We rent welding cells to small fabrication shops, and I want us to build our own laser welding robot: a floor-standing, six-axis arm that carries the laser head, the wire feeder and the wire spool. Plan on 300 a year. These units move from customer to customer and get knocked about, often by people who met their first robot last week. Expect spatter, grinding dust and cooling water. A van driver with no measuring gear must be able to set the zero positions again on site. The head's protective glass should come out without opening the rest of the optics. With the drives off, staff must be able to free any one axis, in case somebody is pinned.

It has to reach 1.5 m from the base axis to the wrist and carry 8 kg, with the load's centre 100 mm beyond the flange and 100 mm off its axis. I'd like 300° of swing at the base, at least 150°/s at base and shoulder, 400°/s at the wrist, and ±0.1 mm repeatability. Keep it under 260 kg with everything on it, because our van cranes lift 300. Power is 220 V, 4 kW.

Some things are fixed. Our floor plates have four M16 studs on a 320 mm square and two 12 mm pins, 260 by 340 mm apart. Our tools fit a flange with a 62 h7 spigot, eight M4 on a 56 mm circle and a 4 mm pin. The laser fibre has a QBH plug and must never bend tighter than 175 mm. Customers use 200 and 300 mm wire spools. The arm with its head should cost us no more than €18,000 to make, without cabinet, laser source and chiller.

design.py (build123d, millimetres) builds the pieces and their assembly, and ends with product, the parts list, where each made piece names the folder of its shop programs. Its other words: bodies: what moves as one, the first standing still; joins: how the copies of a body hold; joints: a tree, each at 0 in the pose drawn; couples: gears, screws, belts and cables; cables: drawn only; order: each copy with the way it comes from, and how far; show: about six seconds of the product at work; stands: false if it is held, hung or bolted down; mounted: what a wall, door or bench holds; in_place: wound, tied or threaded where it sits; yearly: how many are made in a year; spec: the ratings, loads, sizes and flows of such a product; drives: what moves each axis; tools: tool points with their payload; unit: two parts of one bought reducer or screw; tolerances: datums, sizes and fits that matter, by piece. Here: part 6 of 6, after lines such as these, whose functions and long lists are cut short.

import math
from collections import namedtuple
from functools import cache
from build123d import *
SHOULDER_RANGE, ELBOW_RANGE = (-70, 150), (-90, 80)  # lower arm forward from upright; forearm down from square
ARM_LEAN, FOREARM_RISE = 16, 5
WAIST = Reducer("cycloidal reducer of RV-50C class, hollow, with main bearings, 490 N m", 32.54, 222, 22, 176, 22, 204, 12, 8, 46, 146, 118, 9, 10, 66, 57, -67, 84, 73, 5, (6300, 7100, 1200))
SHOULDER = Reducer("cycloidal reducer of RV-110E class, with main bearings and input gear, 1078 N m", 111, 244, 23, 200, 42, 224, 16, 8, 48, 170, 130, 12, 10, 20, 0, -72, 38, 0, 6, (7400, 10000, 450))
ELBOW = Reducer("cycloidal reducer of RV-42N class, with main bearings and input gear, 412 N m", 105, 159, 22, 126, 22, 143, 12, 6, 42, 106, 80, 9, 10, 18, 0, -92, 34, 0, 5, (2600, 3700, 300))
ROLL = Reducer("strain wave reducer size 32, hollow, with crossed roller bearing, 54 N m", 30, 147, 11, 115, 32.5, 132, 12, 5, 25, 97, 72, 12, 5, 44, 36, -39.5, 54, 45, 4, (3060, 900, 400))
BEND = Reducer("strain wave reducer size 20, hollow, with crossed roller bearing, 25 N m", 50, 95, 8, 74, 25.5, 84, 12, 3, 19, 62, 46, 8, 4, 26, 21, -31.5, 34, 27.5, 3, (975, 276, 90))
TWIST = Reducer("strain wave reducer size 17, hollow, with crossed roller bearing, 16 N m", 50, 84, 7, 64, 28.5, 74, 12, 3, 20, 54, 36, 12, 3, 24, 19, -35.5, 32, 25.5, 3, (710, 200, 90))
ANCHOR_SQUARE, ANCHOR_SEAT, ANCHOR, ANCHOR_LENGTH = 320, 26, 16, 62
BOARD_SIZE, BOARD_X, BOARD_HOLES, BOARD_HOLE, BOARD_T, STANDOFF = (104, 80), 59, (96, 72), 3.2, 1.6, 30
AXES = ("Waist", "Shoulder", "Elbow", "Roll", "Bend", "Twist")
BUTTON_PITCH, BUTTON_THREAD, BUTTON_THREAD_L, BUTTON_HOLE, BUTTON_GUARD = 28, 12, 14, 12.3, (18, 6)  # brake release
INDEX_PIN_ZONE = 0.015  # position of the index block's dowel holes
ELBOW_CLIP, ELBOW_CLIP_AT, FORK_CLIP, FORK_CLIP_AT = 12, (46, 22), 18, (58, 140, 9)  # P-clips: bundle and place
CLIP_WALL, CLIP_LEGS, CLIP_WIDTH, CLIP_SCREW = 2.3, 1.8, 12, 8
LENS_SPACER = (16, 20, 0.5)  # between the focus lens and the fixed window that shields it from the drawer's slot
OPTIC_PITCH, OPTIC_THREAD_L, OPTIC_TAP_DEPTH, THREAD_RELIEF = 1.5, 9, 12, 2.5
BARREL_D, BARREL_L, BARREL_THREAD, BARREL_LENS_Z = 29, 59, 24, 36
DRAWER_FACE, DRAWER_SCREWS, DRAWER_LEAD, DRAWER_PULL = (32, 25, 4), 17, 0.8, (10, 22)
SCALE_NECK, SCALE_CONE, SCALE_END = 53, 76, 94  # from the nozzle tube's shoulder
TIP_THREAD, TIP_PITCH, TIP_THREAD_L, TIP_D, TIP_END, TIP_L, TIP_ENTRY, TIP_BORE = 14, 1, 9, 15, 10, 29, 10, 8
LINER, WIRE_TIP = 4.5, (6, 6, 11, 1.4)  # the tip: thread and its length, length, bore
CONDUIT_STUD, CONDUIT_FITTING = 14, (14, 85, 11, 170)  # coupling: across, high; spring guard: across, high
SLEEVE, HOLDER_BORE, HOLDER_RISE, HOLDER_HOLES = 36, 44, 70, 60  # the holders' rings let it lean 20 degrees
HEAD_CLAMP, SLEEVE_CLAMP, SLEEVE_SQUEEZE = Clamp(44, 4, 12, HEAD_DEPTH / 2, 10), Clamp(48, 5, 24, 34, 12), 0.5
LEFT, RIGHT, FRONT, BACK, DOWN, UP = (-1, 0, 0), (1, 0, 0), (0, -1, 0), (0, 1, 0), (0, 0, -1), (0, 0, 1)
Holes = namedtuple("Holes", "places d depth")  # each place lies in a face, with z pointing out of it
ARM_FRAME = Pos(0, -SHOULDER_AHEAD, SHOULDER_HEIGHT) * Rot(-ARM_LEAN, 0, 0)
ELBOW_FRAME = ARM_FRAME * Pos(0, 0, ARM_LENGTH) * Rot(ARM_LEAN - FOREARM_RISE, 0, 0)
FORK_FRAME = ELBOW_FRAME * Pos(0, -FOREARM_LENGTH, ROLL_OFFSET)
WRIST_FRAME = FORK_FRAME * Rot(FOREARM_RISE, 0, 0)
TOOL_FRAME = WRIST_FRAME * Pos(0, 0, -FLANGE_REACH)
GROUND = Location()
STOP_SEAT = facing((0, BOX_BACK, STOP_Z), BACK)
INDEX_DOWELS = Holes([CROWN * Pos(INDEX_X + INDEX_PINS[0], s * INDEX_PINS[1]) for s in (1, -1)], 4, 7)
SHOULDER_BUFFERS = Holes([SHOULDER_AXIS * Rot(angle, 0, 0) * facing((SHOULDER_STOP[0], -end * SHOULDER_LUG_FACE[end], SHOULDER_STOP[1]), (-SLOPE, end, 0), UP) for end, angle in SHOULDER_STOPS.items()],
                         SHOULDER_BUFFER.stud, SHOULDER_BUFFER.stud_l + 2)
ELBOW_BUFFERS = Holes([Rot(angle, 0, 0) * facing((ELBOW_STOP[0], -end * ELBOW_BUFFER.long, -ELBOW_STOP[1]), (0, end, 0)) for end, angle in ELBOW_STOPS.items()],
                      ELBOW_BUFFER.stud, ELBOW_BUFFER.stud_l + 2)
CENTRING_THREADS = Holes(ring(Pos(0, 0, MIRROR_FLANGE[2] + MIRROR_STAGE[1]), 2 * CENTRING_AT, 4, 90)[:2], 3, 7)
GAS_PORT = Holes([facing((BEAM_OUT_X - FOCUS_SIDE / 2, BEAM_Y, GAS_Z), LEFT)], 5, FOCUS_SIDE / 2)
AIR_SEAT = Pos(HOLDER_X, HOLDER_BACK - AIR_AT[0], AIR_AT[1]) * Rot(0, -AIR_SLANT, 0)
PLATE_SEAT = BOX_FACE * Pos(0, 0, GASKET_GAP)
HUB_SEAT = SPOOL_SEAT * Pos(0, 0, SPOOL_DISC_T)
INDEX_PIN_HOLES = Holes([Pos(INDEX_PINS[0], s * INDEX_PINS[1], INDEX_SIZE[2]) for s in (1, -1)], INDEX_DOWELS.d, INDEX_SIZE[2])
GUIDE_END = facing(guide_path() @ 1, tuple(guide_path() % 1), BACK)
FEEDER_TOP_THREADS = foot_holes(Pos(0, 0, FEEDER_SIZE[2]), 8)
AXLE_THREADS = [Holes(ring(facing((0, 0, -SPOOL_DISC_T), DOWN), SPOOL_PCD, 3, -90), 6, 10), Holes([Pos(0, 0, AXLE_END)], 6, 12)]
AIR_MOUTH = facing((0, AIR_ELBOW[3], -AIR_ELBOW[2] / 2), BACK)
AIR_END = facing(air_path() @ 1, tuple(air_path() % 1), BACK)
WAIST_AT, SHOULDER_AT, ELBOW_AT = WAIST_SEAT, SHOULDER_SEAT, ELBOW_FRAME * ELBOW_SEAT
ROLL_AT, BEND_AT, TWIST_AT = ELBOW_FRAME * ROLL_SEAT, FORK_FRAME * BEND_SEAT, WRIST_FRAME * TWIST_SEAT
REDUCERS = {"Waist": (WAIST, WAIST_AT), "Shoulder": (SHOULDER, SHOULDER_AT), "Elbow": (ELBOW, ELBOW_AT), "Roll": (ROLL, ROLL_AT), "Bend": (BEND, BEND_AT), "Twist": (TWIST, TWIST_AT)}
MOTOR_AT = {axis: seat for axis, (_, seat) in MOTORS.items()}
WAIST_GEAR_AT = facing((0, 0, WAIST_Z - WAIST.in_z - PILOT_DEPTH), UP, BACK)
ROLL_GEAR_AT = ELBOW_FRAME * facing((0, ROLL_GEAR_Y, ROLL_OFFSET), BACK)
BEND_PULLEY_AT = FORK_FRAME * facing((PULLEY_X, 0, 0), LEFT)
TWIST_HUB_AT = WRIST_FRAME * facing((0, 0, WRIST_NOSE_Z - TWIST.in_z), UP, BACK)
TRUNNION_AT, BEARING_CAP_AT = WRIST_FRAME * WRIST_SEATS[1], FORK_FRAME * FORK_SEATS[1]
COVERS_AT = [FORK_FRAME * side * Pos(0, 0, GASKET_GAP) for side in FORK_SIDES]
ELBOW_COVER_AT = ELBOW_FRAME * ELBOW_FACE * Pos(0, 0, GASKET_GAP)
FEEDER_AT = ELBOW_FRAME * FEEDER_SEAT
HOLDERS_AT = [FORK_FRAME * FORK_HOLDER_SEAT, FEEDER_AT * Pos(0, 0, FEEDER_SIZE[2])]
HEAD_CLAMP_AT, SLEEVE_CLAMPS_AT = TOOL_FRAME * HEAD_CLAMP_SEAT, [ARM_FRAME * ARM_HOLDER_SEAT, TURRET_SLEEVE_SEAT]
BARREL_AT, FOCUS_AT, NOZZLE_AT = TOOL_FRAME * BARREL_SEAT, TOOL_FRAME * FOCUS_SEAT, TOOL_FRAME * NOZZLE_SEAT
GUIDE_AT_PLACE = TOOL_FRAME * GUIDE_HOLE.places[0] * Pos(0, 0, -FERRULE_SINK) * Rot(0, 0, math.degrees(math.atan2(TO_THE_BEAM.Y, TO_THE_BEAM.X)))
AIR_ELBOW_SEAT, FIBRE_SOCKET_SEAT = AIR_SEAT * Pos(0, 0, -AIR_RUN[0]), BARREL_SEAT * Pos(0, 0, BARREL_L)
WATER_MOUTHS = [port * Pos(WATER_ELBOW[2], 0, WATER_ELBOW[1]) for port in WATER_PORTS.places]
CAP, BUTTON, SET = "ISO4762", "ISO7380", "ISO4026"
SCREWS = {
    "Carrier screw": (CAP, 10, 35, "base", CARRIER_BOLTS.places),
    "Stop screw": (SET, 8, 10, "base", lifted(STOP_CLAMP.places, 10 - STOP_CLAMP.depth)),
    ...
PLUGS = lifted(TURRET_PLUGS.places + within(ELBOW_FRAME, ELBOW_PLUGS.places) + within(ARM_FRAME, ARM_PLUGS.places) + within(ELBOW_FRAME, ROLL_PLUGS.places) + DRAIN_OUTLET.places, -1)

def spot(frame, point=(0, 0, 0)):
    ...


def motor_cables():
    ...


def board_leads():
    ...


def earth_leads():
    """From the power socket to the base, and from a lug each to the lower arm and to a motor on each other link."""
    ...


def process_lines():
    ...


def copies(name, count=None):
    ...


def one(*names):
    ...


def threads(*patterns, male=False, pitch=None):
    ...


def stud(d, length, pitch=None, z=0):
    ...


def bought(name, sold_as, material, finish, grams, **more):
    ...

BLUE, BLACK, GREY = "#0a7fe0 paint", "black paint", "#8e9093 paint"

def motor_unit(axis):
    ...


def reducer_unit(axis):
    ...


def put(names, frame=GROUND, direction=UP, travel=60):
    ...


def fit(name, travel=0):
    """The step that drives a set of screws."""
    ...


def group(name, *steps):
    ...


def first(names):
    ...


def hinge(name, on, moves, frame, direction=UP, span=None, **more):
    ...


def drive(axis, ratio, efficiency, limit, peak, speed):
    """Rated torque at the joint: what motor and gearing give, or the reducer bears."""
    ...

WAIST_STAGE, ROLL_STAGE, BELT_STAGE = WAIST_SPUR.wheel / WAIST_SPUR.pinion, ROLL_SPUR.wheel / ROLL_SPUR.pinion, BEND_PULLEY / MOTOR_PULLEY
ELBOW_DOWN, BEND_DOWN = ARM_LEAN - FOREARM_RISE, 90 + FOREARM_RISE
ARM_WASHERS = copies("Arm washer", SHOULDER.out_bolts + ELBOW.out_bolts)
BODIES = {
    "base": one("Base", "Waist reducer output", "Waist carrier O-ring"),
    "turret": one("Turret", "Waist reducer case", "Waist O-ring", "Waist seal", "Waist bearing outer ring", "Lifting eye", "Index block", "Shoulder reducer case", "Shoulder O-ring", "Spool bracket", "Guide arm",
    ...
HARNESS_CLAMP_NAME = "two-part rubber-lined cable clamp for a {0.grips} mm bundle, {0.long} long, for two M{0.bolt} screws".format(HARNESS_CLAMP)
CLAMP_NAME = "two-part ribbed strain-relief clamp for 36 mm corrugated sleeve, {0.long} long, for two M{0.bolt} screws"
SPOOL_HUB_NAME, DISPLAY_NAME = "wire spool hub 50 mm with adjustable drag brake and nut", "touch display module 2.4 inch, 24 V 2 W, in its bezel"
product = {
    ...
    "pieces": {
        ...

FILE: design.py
        "Anchor washer": {"bought": f"ISO7089 M{ANCHOR}"}, "Anchor nut": {"bought": f"ISO4032 M{ANCHOR}"},
        "Earth washer": {"bought": "ISO7089 M8"}, "Spool cover washer": {"bought": "ISO7089 M6"}, "Fork dowel": {"bought": "ISO2338 6x16"}, "Flange pin": {"bought": "ISO2338 4x12"},
        "Fork washer": {"bought": "ISO7089 M8"}, "Index dowel": {"bought": "ISO2338 4x12"}, "Focus dowel": {"bought": "ISO2338 4x12"}, "Head dowel": {"bought": "ISO2338 5x16"},
        "Mirror dowel": {"bought": "ISO2338 3x8"}, "Centring nut": {"bought": "ISO4032 M3"},
        **bought("Power socket", "heavy-duty connector size 16B, bulkhead housing, modular insert 9 x 40 A, 12 x 10 A and PE, 250 V", "aluminium", "grey paint", 260),
        **bought("Signal socket", "heavy-duty connector size 10B, bulkhead housing, insert 42 x 10 A, 250 V", "aluminium", "grey paint", 170),
        **bought("Brake button", "sealed metal push button M12 x 1 with guard ring, momentary, 24 V 5 A", "brass", "nickel", 12, threads=stud(BUTTON_THREAD, BUTTON_THREAD_L, 1)), "Button nut": {"bought": f"ISO4035 M{BUTTON_THREAD}x1"},
        **bought("Board spacer", "brass hexagon spacer M3, 30 long, with stud", "brass", "brass", 6.6, threads=stud(3, 6) + threads(Holes([Pos(0, 0, STANDOFF)], 3, 6))),
        **bought("Wrist plug", "keyed in-line circular connector, plug and socket, 14 x 5 A and PE, 250 V", "PA6-GF30", "black plastic", 28),
        **bought("Trunnion grommet", "split cable grommet for a 40 mm bore, 11 mm way", "rubber NBR", "black rubber", 19),
        **bought("Cable entry", "split cable entry and strain-relief clamp with grommet insert, 29 mm way, two-hole foot", "PA6-GF30", "black plastic", 32),
        **{key: part for name, bundle in (("Elbow clip", ELBOW_CLIP), ("Fork clip", FORK_CLIP))
           for key, part in bought(name, f"rubber-lined P-clip {bundle} mm, band {CLIP_WIDTH}, for M5", "steel", "black rubber", 6.5).items()},
        **bought("Hose holder", f"conduit holder for 36 mm sleeve, guide ring {HOLDER_BORE} mm on a post of {HOLDER_RISE}, two-hole foot", "PA6-GF30", "black plastic", 45),
        **bought("Head clamp saddle", CLAMP_NAME.format(HEAD_CLAMP), "PA6-GF30", "black plastic", 12), **bought("Head clamp cap", CLAMP_NAME.format(HEAD_CLAMP), "PA6-GF30", "black plastic", 5),
        **bought("Sleeve clamp saddle", CLAMP_NAME.format(SLEEVE_CLAMP), "PA6-GF30", "black plastic", 45), **bought("Sleeve clamp cap", CLAMP_NAME.format(SLEEVE_CLAMP), "PA6-GF30", "black plastic", 14),
        **bought("Drawer pull", "pull knob {} x {}, stud M3".format(*DRAWER_PULL), "stainless steel", "stainless steel", 8, threads=stud(3, 5)),
        **bought("Earth lock washer", "toothed lock washer DIN6798 A 6.4", "spring steel", "zinc steel", 0.35), **bought("Earth lug", "crimp ring terminal M6, 6 mm2", "copper", "tin", 3),
        **bought("Bonding lug", "crimp ring terminal M6, 1.5 mm2", "copper", "tin", 1.6),
        **bought("Harness clamp", HARNESS_CLAMP_NAME, "PA6-GF30", "black plastic", 58), **bought("Harness clamp cap", HARNESS_CLAMP_NAME, "PA6-GF30", "black plastic", 13),
        **bought("Wire feeder", "four-roll wire feeder, 24 V 60 W, with keyed plug, 1.0 and 1.2 mm wire", "aluminium", BLACK, 2600, threads=threads(FEEDER_TOP_THREADS)),
        **bought("Spool axle", SPOOL_HUB_NAME, "steel", "blackened steel", 480, threads=threads(*AXLE_THREADS)),
        **bought("Spool hub", SPOOL_HUB_NAME, "PA6-GF30", "black plastic", 195),
        **bought("Conduit fitting", "wire conduit quick coupling M12 with flared inlet and spring guard", "brass", "nickel", 130, threads=stud(12, CONDUIT_STUD)), "Conduit nut": {"bought": "ISO4035 M12"},
        **bought("Conduit ferrule", "end ferrule of the wire conduit, 7.94 x 24, for a 4.5 mm liner", "steel", "zinc steel", 6.3),
        **bought("Wire tip", "wire guide tip M6, for 1.2 mm wire", "copper", "copper", 3, threads=stud(*WIRE_TIP[:2])),
        **bought("Fibre socket", "QBH fibre receiver M24 x 1.5, 3 kW, water-cooled", "stainless steel", "stainless steel", 170, threads=stud(BARREL_THREAD, OPTIC_THREAD_L, OPTIC_PITCH)),
        **bought("Collimating lens", "fused silica lens 20 mm, f 50, coated for 1064 nm", "glass", "clear", 3), **bought("Focus lens", "fused silica lens 20 mm, f 175, coated for 1064 nm", "glass", "clear", 3),
        **bought("Window", "fused silica protective window 20 x 2", "glass", "clear", 1.4),
        **bought("Lens spacer", "PTFE spacer ring {} x {} x {}".format(*LENS_SPACER), "PTFE", "white plastic", 0.12),
        **bought("Scanner", "galvanometer scanner with mirror, 15 V 10 W", "aluminium", BLACK, 190),
        **bought("Fold mirror", "45 degree mirror for 1064 nm in a sealed two-axis tilt mount, 1 degree each way", "aluminium", "aluminium", 26, threads=threads(CENTRING_THREADS)),
        **bought("Display", DISPLAY_NAME, "aluminium", "#b4b6b4 paint", 55), **bought("Screen", DISPLAY_NAME, "glass", "#9fe0fa plastic", 10),
        **bought("Gas fitting", "push-in pneumatic fitting M5, 6 mm tube, straight, 10 bar", "brass", "nickel", 11, threads=stud(5, 4)),
        **bought("Water elbow", "push-in elbow fitting M5, 6 mm tube, for water, 10 bar", "brass", "nickel", 14, threads=stud(5, 4)),
        **bought("Water plug", "sealing screw plug M5 x 5, hexagon socket", "stainless steel", "stainless steel", 0.6, threads=stud(5, 5)),
        **bought("Air knife", "flat air nozzle on a bendable 7 mm tube", "stainless steel", "white paint", 70), **bought("Air elbow", "push-in reducing elbow, 7 to 4 mm tube, 10 bar", "PBT-GF30", "blue plastic", 3),
        **{name: {"bought": f"{standard} M{d}x{length}", "finish": BLUE if name in ("Shoulder case screw", "Elbow case screw", "Roll case screw", "Index screw") else
                  "blackened steel" if standard == CAP and "motor" not in name else "zinc steel"}
           for name, (standard, d, length, *_) in SCREWS.items()},
    },
    "bodies": {body: names + [copy for name in SCREWS if SCREWS[name][3] == body for copy in copies(name)] for body, names in BODIES.items()},
    "joins": [[*one(a, b), "press"] for a, b in (("Waist tube", "Base"), ("Roll tube", "Elbow housing"), ("Waist seal", "Turret"), ("Waist bearing inner ring", "Waist gear"),
                                                 ("Wrist bearing inner ring", "Trunnion"), ("Fork dowel", "Fork"), ("Flange pin", "Tool flange"),
                                                 ("Roll seal", "Forearm tube"), ("Trunnion grommet", "Trunnion"), ("Air elbow", "Air knife"), ("Mirror dowel", "Head body"))]
    + [[dowel, f"{piece}-1", "press"] for dowels, piece in ((copies("Index dowel", 2), "Turret"), (copies("Head dowel", 4)[:2], "Head adapter"), (copies("Head dowel", 4)[2:] + copies("Focus dowel", 2), "Head body"))
       for dowel in dowels]
    + [[*one("Wrist bearing outer ring", "Bearing cap"), "glue"], [*one("Wrist plug", "Fork clip"), "clamp"]],
    # The ranges are the bare arm's; just past them the waist meets its stop pin, and shoulder and elbow their buffers.
    # With head and hoses on, the controller keeps the nozzle clear of the turret, and the fibre clear of the fork: it holds the bend to 30 degrees above the forearm's line,
    # and the twist, which swings the fibre socket, to 75 toward the fork's middle and 25 away from it; above that line to 15 and 5, and from 100 below it to 75 and 10.
    # These limits don't keep the fibre at R 175 yet; the sleeve's wider bends need new ones
    "joints": [
        hinge("waist", "base", "turret", WAIST_AT, DOWN, (-170, 170)),
        hinge("waist gear", "turret", "waist gear", WAIST_GEAR_AT), hinge("waist rotor", "turret", "waist rotor", MOTOR_AT["Waist"]),
        hinge("shoulder", "turret", "lower arm", SHOULDER_AT, DOWN, [ARM_LEAN + end for end in SHOULDER_RANGE]), hinge("shoulder rotor", "turret", "shoulder rotor", MOTOR_AT["Shoulder"]),
        hinge("elbow", "lower arm", "elbow", ELBOW_AT, DOWN, [end - ELBOW_DOWN for end in ELBOW_RANGE]), hinge("elbow rotor", "elbow", "elbow rotor", MOTOR_AT["Elbow"]),
        hinge("roll", "elbow", "forearm", ROLL_AT, UP, (-150, 150)),
        hinge("roll gear", "elbow", "roll gear", ROLL_GEAR_AT, DOWN), hinge("roll rotor", "elbow", "roll rotor", MOTOR_AT["Roll"], DOWN),
        hinge("bend", "forearm", "wrist", BEND_AT, UP, (-120 - BEND_DOWN, 120 - BEND_DOWN)),
        hinge("bend pulley", "forearm", "bend pulley", BEND_PULLEY_AT, DOWN), hinge("bend rotor", "forearm", "bend rotor", MOTOR_AT["Bend"]),
        hinge("twist", "wrist", "tool", TWIST_AT, UP, (-360, 360)), hinge("twist rotor", "wrist", "twist rotor", MOTOR_AT["Twist"], DOWN),
        hinge("spool", "turret", "spool", HUB_SEAT, holds_by=one("Spool axle", "Spool hub")),
    ],
    "couples": [
        *[{"follows": follower, "drive": axis.lower(), "ratio": sense * REDUCERS[axis][0].ratio, "between": one(f"{axis} reducer input", f"{axis} reducer output"), "unit": True}
          for axis, follower, sense in (("Waist", "waist gear", -1), ("Shoulder", "shoulder rotor", 1), ("Elbow", "elbow rotor", -1), ("Roll", "roll gear", -1), ("Bend", "bend pulley", -1), ("Twist", "twist rotor", -1))],
        {"follows": "waist rotor", "drive": "waist gear", "ratio": -WAIST_STAGE, "between": one("Waist pinion", "Waist gear")},
        {"follows": "roll rotor", "drive": "roll gear", "ratio": -ROLL_STAGE, "between": one("Roll pinion", "Roll gear")},
        {"follows": "bend rotor", "drive": "bend pulley", "between": one("Motor pulley", "Bend pulley"), "belt": "Belt-1"},
    ],
    "drives": [drive("Waist", WAIST.ratio * WAIST_STAGE, 0.78, 490, 1225, 175), drive("Shoulder", SHOULDER.ratio, 0.8, 1078, 2000, 175), drive("Elbow", ELBOW.ratio, 0.8, 412, 1000, 210),
               drive("Roll", ROLL.ratio * ROLL_STAGE, 0.68, 54, 100, 450), drive("Bend", BEND.ratio * BELT_STAGE, 0.68, 25, 56, 450), drive("Twist", TWIST.ratio, 0.7, 16, 33, 630)],
    "tools": [{"on": "Tool flange-1", "at": spot(TOOL_FRAME), "payload_kg": 8}],
    # Rails, all from the cabinet through the two sockets of the connector plate:
    #   motor phases, 220 V from six drives, which short them when off: waist and shoulder 10 A (30 A peak, 4 x 1.5 mm2), elbow 8 A (24 A, 4 x 1), roll 2.8 A, bend 1.6 A, twist 1.1 A (4 x 0.5), each in its own cable from the power socket,
    #     whose 40 A contacts take the three main axes and whose 10 A contacts take the wrist's (8.4 A peak at most); the twist motor's leads have a plug in the right prong
    #   brakes, 24 V 3.2 A from the cabinet's brake contactor: signal socket, board, then one pair in each motor's cable. Each brake has a channel of its own, with a blocking diode,
    #     a fuse, and a suppressor that quenches its coil at 40 V, so that it closes in about 40 ms
    #   brake release, 24 V 1 A from the cabinet's guarded switch, backed up by a battery: signal socket, the board's fuse, then one guarded button for each axis, which frees that brake alone while it is held
    #   encoders, 5 V 0.2 A each from their drives, with a serial pair: signal socket, one cable to each; the board's 3.6 V cell keeps their count
    #   scanner 15 V 0.7 A, display and feeder 24 V 3 A from the laser control, in the sleeve: a branch to each, next to one of its clamps
    #   protective earth, 6 mm2 from the power socket to its own screw in the base; from five more screws, 1.5 mm2 each to turret, lower arm, elbow housing, fork and wrist
    # The stop buttons are on cabinet and pendant; they cut the drives and the brake contactor.
    "cables": [*motor_cables(), *board_leads(), *earth_leads(), *process_lines()],
    # The harness is drawn in before the covers close, through the split entries; the order has no steps for cables
    "order": [
        group("waist reducer", first(reducer_unit("Waist")), put("Waist O-ring-1", travel=80), put("Waist gear-1"), fit("Waist gear screw"), put(one("Waist bearing inner ring", "Waist bearing outer ring"), travel=20)),
        group("waist motor", first(motor_unit("Waist")), put("Main motor O-ring-1", GROUND, DOWN, 70), put("Waist pinion-1", GROUND, DOWN), put("Waist pinion washer-1", GROUND, DOWN, 10), fit("Waist pinion screw")),
        group("turret", first("Turret-1"), put("Waist seal-1", GROUND, DOWN, 130), put("@waist reducer", GROUND, DOWN, 130), fit("Waist case screw")),
        group("roll reducer", first(reducer_unit("Roll")), put("Roll O-ring-1", ROLL_AT, DOWN, 50), put("Roll gear-1", ROLL_GEAR_AT), fit("Roll gear screw")),
        group("roll motor", first(motor_unit("Roll")), put("Roll motor O-ring-1", MOTOR_AT["Roll"], DOWN, 40), put("Roll pinion-1", MOTOR_AT["Roll"], DOWN), fit("Roll pinion screw")),
        group("elbow", first("Elbow housing-1"), put("Roll tube-1", ROLL_AT, UP, 90), put("@roll reducer", ROLL_AT, UP, 100), fit("Roll case screw"), put("@roll motor", MOTOR_AT["Roll"], UP, 160), fit("Roll motor screw"),
              put("Elbow O-ring-1", ELBOW_AT), put(reducer_unit("Elbow"), ELBOW_AT, UP, 130), fit("Elbow case screw"),
              put("Elbow motor O-ring-1", MOTOR_AT["Elbow"], UP, 80), put(motor_unit("Elbow"), MOTOR_AT["Elbow"], UP, 110), fit("Elbow motor screw"), fit("Elbow gear screw"),
              *[put(f"Grease plug-{k}", PLUGS[k - 1], UP, 15) for k in (5, 6, 9, 10)], *[put(f"Elbow buffer-{k + 1}", ELBOW_FRAME * place, UP, 20) for k, place in enumerate(ELBOW_BUFFERS.places)]),
        group("forearm tube", first("Forearm tube-1"), put("Roll seal-1", FORK_FRAME, BACK, 20), put("Roll carrier O-ring-1", FORK_FRAME, BACK, 20)),
        group("wrist plug", first("Fork clip-1"), put("Wrist plug-1", FORK_FRAME, FRONT, 60)),
        group("twist reducer", first(reducer_unit("Twist")), put("Twist hub-1", TWIST_HUB_AT, UP, 20), fit("Twist hub screw")),
        group("tool flange", first("Tool flange-1"), put("Flange pin-1", TWIST_AT, UP, 15)),
        group("bend motor", first(motor_unit("Bend")), put("Motor plate-1", MOTOR_AT["Bend"], DOWN, 40), fit("Bend motor screw"), put("Motor pulley-1", MOTOR_AT["Bend"], DOWN, 30), fit("Motor pulley screw")),
        group("fork", first("Fork-1"), put("Fork dowel-1", FORK_FRAME, BACK, 20), put("@wrist plug", FORK_FRAME, RIGHT, 40), fit("Fork clip screw", 45),
              put("Wrist body-1", FORK_FRAME, FRONT, 130), put(reducer_unit("Bend"), BEND_AT, DOWN, 70), fit("Bend case screw"), fit("Wrist screw"),
              put("Trunnion-1", TRUNNION_AT), fit("Trunnion screw"), put(one("Wrist bearing inner ring", "Wrist bearing outer ring"), TRUNNION_AT), put("Bearing cap-1", TRUNNION_AT), fit("Bearing cap screw"),
              put("@twist reducer", TWIST_AT), fit("Twist case screw"), put(motor_unit("Twist"), MOTOR_AT["Twist"], UP, 130), fit("Twist motor screw"),
              put("Trunnion grommet-1", TRUNNION_AT), put("Twist gasket-1", WRIST_FRAME, UP, 30), put("Twist cap-1", WRIST_FRAME, UP, 30), fit("Twist cap screw"),
              put("@tool flange", TWIST_AT, UP, 20), fit("Flange screw"),
              put("Bend pulley-1", BEND_PULLEY_AT, UP, 20), fit("Bend pulley screw"), put("@bend motor", MOTOR_AT["Bend"], DOWN, 140),
              {"put": ["Belt-1"], "in_place": "wound"}, fit("Motor plate screw")),  # the belt is hung on the motor's pulley, and slid onto the plain one while the motor plate is slack
        group("connector plate", first("Connector plate-1"), put(one("Power socket", "Signal socket"), PLATE_SEAT, UP, 30), fit("Socket screw"),
              put(copies("Brake button", len(AXES)), PLATE_SEAT, UP, 25), put(copies("Button nut", len(AXES)), PLATE_SEAT, DOWN, 25), put(copies("Board spacer", 4), PLATE_SEAT, DOWN, 15), put("Board-1", PLATE_SEAT, DOWN, 20), fit("Board screw")),
        group("elbow cover", first("Elbow cover-1"), put("Cable entry-3", ELBOW_COVER_AT, UP, 20), fit("Cover entry screw", 30), put("Elbow clip-1", ELBOW_COVER_AT, UP, 20), fit("Elbow clip screw", 30)),
        group("lower arm", first("Lower arm-1"), put(one("Shoulder carrier O-ring", "Elbow carrier O-ring"), GROUND, RIGHT, 20), put(copies("Cable entry", 2), ARM_FRAME, BACK, 20), fit("Arm entry screw", 30),
              put("Earth lock washer-7", GROUND, LEFT, 170), put("Bonding lug-6", GROUND, LEFT, 170), fit("Arm earth screw", 170)),
        group("drawer", first("Window drawer-1"), put("Drawer gasket-1", GROUND, LEFT, 40), put("Window-1", travel=15), put("Lens O-ring-3", travel=15), put("Slide ring-1", travel=15), put("Drawer pull-1", GROUND, RIGHT, 10)),
        group("wire guide", first("Wire guide-1"), put("Wire tip-1", GUIDE_AT_PLACE * GUIDE_END, UP, 10)),
        group("focus", first("Focus block-1"), put("Lens O-ring-2", travel=15), put("Window-2", travel=15), put("Lens spacer-1", travel=15), put("Focus lens-1", travel=15),
              put("Nozzle tube-1", NOZZLE_AT, UP, 15), put("Graduated tube-1", NOZZLE_AT, UP, 35), fit("Scale screw"), put("Nozzle-1", NOZZLE_AT, UP, 20), put("Gas fitting-1", GROUND, LEFT, 10)),
        group("head", first("Head body-1"), put(copies("Head dowel", 4)[2:], GROUND, BACK, 15), put(copies("Focus dowel", 2), GROUND, DOWN, 15), put("Water plug-1", GROUND, BACK, 10), put(copies("Water elbow", 2), GROUND, RIGHT, 10),
              put("Collimator barrel-1", travel=70), put("Collimating lens-1", travel=30), put("Lens O-ring-1", travel=30), put("Fibre socket-1", travel=30), put("Scanner-1", travel=120), fit("Scanner screw"),
              put("Mirror dowel-1", GROUND, RIGHT, 10), put("Fold mirror-1", GROUND, RIGHT, 35), fit("Mirror screw"), fit("Centring screw"), put(copies("Centring nut", 2), GROUND, RIGHT, 10),
              put(one("Display", "Screen"), GROUND, FRONT, 15), fit("Display screw"), put("@focus", GROUND, DOWN, 20), fit("Focus screw"),
              put("@drawer", GROUND, RIGHT, 45), fit("Drawer screw"), put("Guide holder-1", GROUND, FRONT, 20), fit("Guide holder screw"), put("@wire guide", GROUND, DOWN, 100), fit("Guide screw"),
              put("Conduit ferrule-1", travel=25), fit("Ferrule screw"), put("Air knife-1", AIR_SEAT, UP, 100), fit("Air knife screw"), put("Air elbow-1", AIR_SEAT, DOWN, 15)),
        group("spool hub", first(one("Spool axle", "Spool hub"))),
        first("Base-1"), put("Harness clamp-1", GROUND, DOWN, 110), put("Harness clamp cap-1", GROUND, DOWN, 70), fit("Harness clamp screw", 110), put(copies("Earth lock washer", 6), GROUND, BACK, 130),
        put(["Earth lug-1", *copies("Bonding lug", 5)], GROUND, BACK, 130), fit("Earth lead screw", 140),
        put("Waist tube-1", travel=100), put("Stop pin-1", STOP_SEAT, UP, 125), fit("Stop screw"), put("Earth washer-1", GROUND, LEFT, 10), fit("Earth screw"),
        put("Waist carrier O-ring-1", travel=200), put("@turret", travel=200), fit("Carrier screw"),
        put("Drain elbow-1", GROUND, DOWN, 100), {"put": ["Drain fitting-1"], "path": [[-15, 0, 0], [0, 0, -95]]}, put("Grease plug-11", GROUND, RIGHT, 15), put("Harness clamp-2", GROUND, BACK), put("Harness clamp cap-2", GROUND, BACK), fit("Turret clamp screw", 70),
        put("@waist motor", travel=80), fit("Waist motor screw"), put(copies("Grease plug", 2), travel=15), put(["Grease plug-3", "Grease plug-4"], GROUND, RIGHT, 15),
        put("Shoulder O-ring-1", SHOULDER_AT), put(reducer_unit("Shoulder"), SHOULDER_AT, UP, 130), fit("Shoulder case screw"),
        put("Main motor O-ring-2", GROUND, RIGHT, 140), put(motor_unit("Shoulder"), GROUND, RIGHT, 200), fit("Shoulder motor screw"), fit("Shoulder gear screw"),
        put(copies("Index dowel", 2), travel=15), put(one("Lifting eye", "Index block"), travel=30), fit("Index screw"),
        *[put(f"Shoulder buffer-{k + 1}", place, UP, 20) for k, place in enumerate(SHOULDER_BUFFERS.places)],
        put("@lower arm", GROUND, LEFT), put(ARM_WASHERS[:SHOULDER.out_bolts], GROUND, LEFT, 170), fit("Arm foot screw"),
        put("@elbow", GROUND, RIGHT), put(ARM_WASHERS[SHOULDER.out_bolts:], GROUND, LEFT, 170), fit("Arm head screw"), put(["Grease plug-7", "Grease plug-8"], GROUND, LEFT, 180),
        put("@forearm tube", ROLL_AT), fit("Tube screw"), put("@fork", ROLL_AT), put(copies("Fork washer", 4), FORK_FRAME, BACK, 200), fit("Fork screw"),
        put("Fork gasket-1", COVERS_AT[0], UP, 20), put("Fork cover-1", COVERS_AT[0], UP, 20), fit("Left cover screw"), put("Fork gasket-2", COVERS_AT[1], UP, 20), put("Fork cover-2", COVERS_AT[1], UP, 20), fit("Right cover screw"),
        put("Elbow gasket-1", ELBOW_COVER_AT, UP, 20), put("@elbow cover", ELBOW_COVER_AT, UP, 20), fit("Elbow cover screw"),
        put("Plate gasket-1", PLATE_SEAT, UP, 20), put("@connector plate", PLATE_SEAT), fit("Plate screw"),
        put("Head adapter-1", TWIST_AT, UP, 20), fit("Adapter screw"), put(copies("Head dowel", 2), GROUND, FRONT, 15), put("Head plate-1", GROUND, FRONT, 20), fit("Head plate screw"), put("@head", GROUND, FRONT), fit("Head screw"),
        put("Wire feeder-1", FEEDER_AT), fit("Feeder screw"),
        *[step for k, name in enumerate(("Fork", "Feeder")) for step in (put(f"Hose holder-{k + 1}", HOLDERS_AT[k], UP, 20), fit(f"{name} holder screw", 70))],
        put("Head clamp saddle-1", HEAD_CLAMP_AT, UP, 60), put("Head clamp cap-1", HEAD_CLAMP_AT, UP, 40), fit("Head clamp screw"),
        *[step for k, name in enumerate(("Arm", "Turret")) for step in (*(put(f"Sleeve clamp {half}-{k + 1}", SLEEVE_CLAMPS_AT[k], UP, 30) for half in ("saddle", "cap")), fit(f"{name} holder screw"))],
        put("Spool bracket-1", travel=20), fit("Bracket screw"), put("Guide arm-1", GROUND, LEFT, 20), put("Spool disc-1", GROUND, RIGHT, 20), put("@spool hub", GROUND, RIGHT, 20), fit("Spool screw"),
        put("Conduit fitting-1", travel=30), put("Conduit nut-1", GROUND, DOWN, 20), put("Spool cover-1", GROUND, RIGHT, 140), put("Spool cover washer-1", GROUND, RIGHT, 10), fit("Spool cover screw"),
        *[{"put": [f"Anchor {part}-{k}" for k in pair], "path": [[0, 0, 45], [side * 90, 0, 0]]} for part in ("stud", "washer", "nut") for side, pair in ((1, (1, 4)), (-1, (2, 3)))],
    ],

    "show": [{"move": {"waist": -40, "shoulder": 42, "elbow": 4, "bend": -46, "twist": -20}, "seconds": 1.2},
             {"move": {"waist": 35, "shoulder": 42, "elbow": 4, "bend": -46, "twist": 55}, "seconds": 1.8, "steady": True},
             {"move": {"waist": 20, "shoulder": 62, "elbow": -26, "roll": 45, "bend": -50, "twist": 70}, "seconds": 1.2, "steady": True},
             {"move": {"waist": -10, "shoulder": 20, "elbow": -15, "roll": -40, "bend": -125, "twist": 0}, "seconds": 1},
             {"move": {"waist": 0, "shoulder": 0, "elbow": 0, "roll": 0, "bend": 0, "twist": 0}, "seconds": 1}],
    # The index block's two dowel holes lie 12 apart, and each piece has both reamed in one set-up
    "tolerances": {name: {"features": [{"at": spot(place, (0, 0, -holes.depth / 2)), "size": "H7", "position": INDEX_PIN_ZONE} for place in holes.places]}
                   for name, holes in (("Turret", INDEX_DOWELS), ("Index block", INDEX_PIN_HOLES))},
    "stands": False,
    "mounted": ["Base-1", *copies("Anchor stud", 4)],  # the studs are bonded into the floor, which the nuts draw the base against
    "spec": {"grams": 230000,
             "volts": 220, "watts": 4000, "mates": [["Tool flange-1", "PCD 56"]],
             "flows": [{"of": "argon", "bar": 0.5, "in": spot(TOOL_FRAME * GAS_PORT.places[0], (0, 0, 17)), "out": spot(NOZZLE_AT, (0, 0, SCALE_END + TIP_L - 2)), "bore": 2},
                       {"of": "water", "bar": 3, "in": spot(TOOL_FRAME * WATER_MOUTHS[0], (-10, 0, 0)), "out": spot(TOOL_FRAME * WATER_MOUTHS[1], (-10, 0, 0)), "bore": 2},
                       {"of": "air", "bar": 2, "in": spot(TOOL_FRAME * AIR_ELBOW_SEAT * AIR_MOUTH, (0, 0, -4)), "out": spot(TOOL_FRAME * AIR_SEAT * AIR_END, (0, 0, 40)), "bore": 2}]},
}
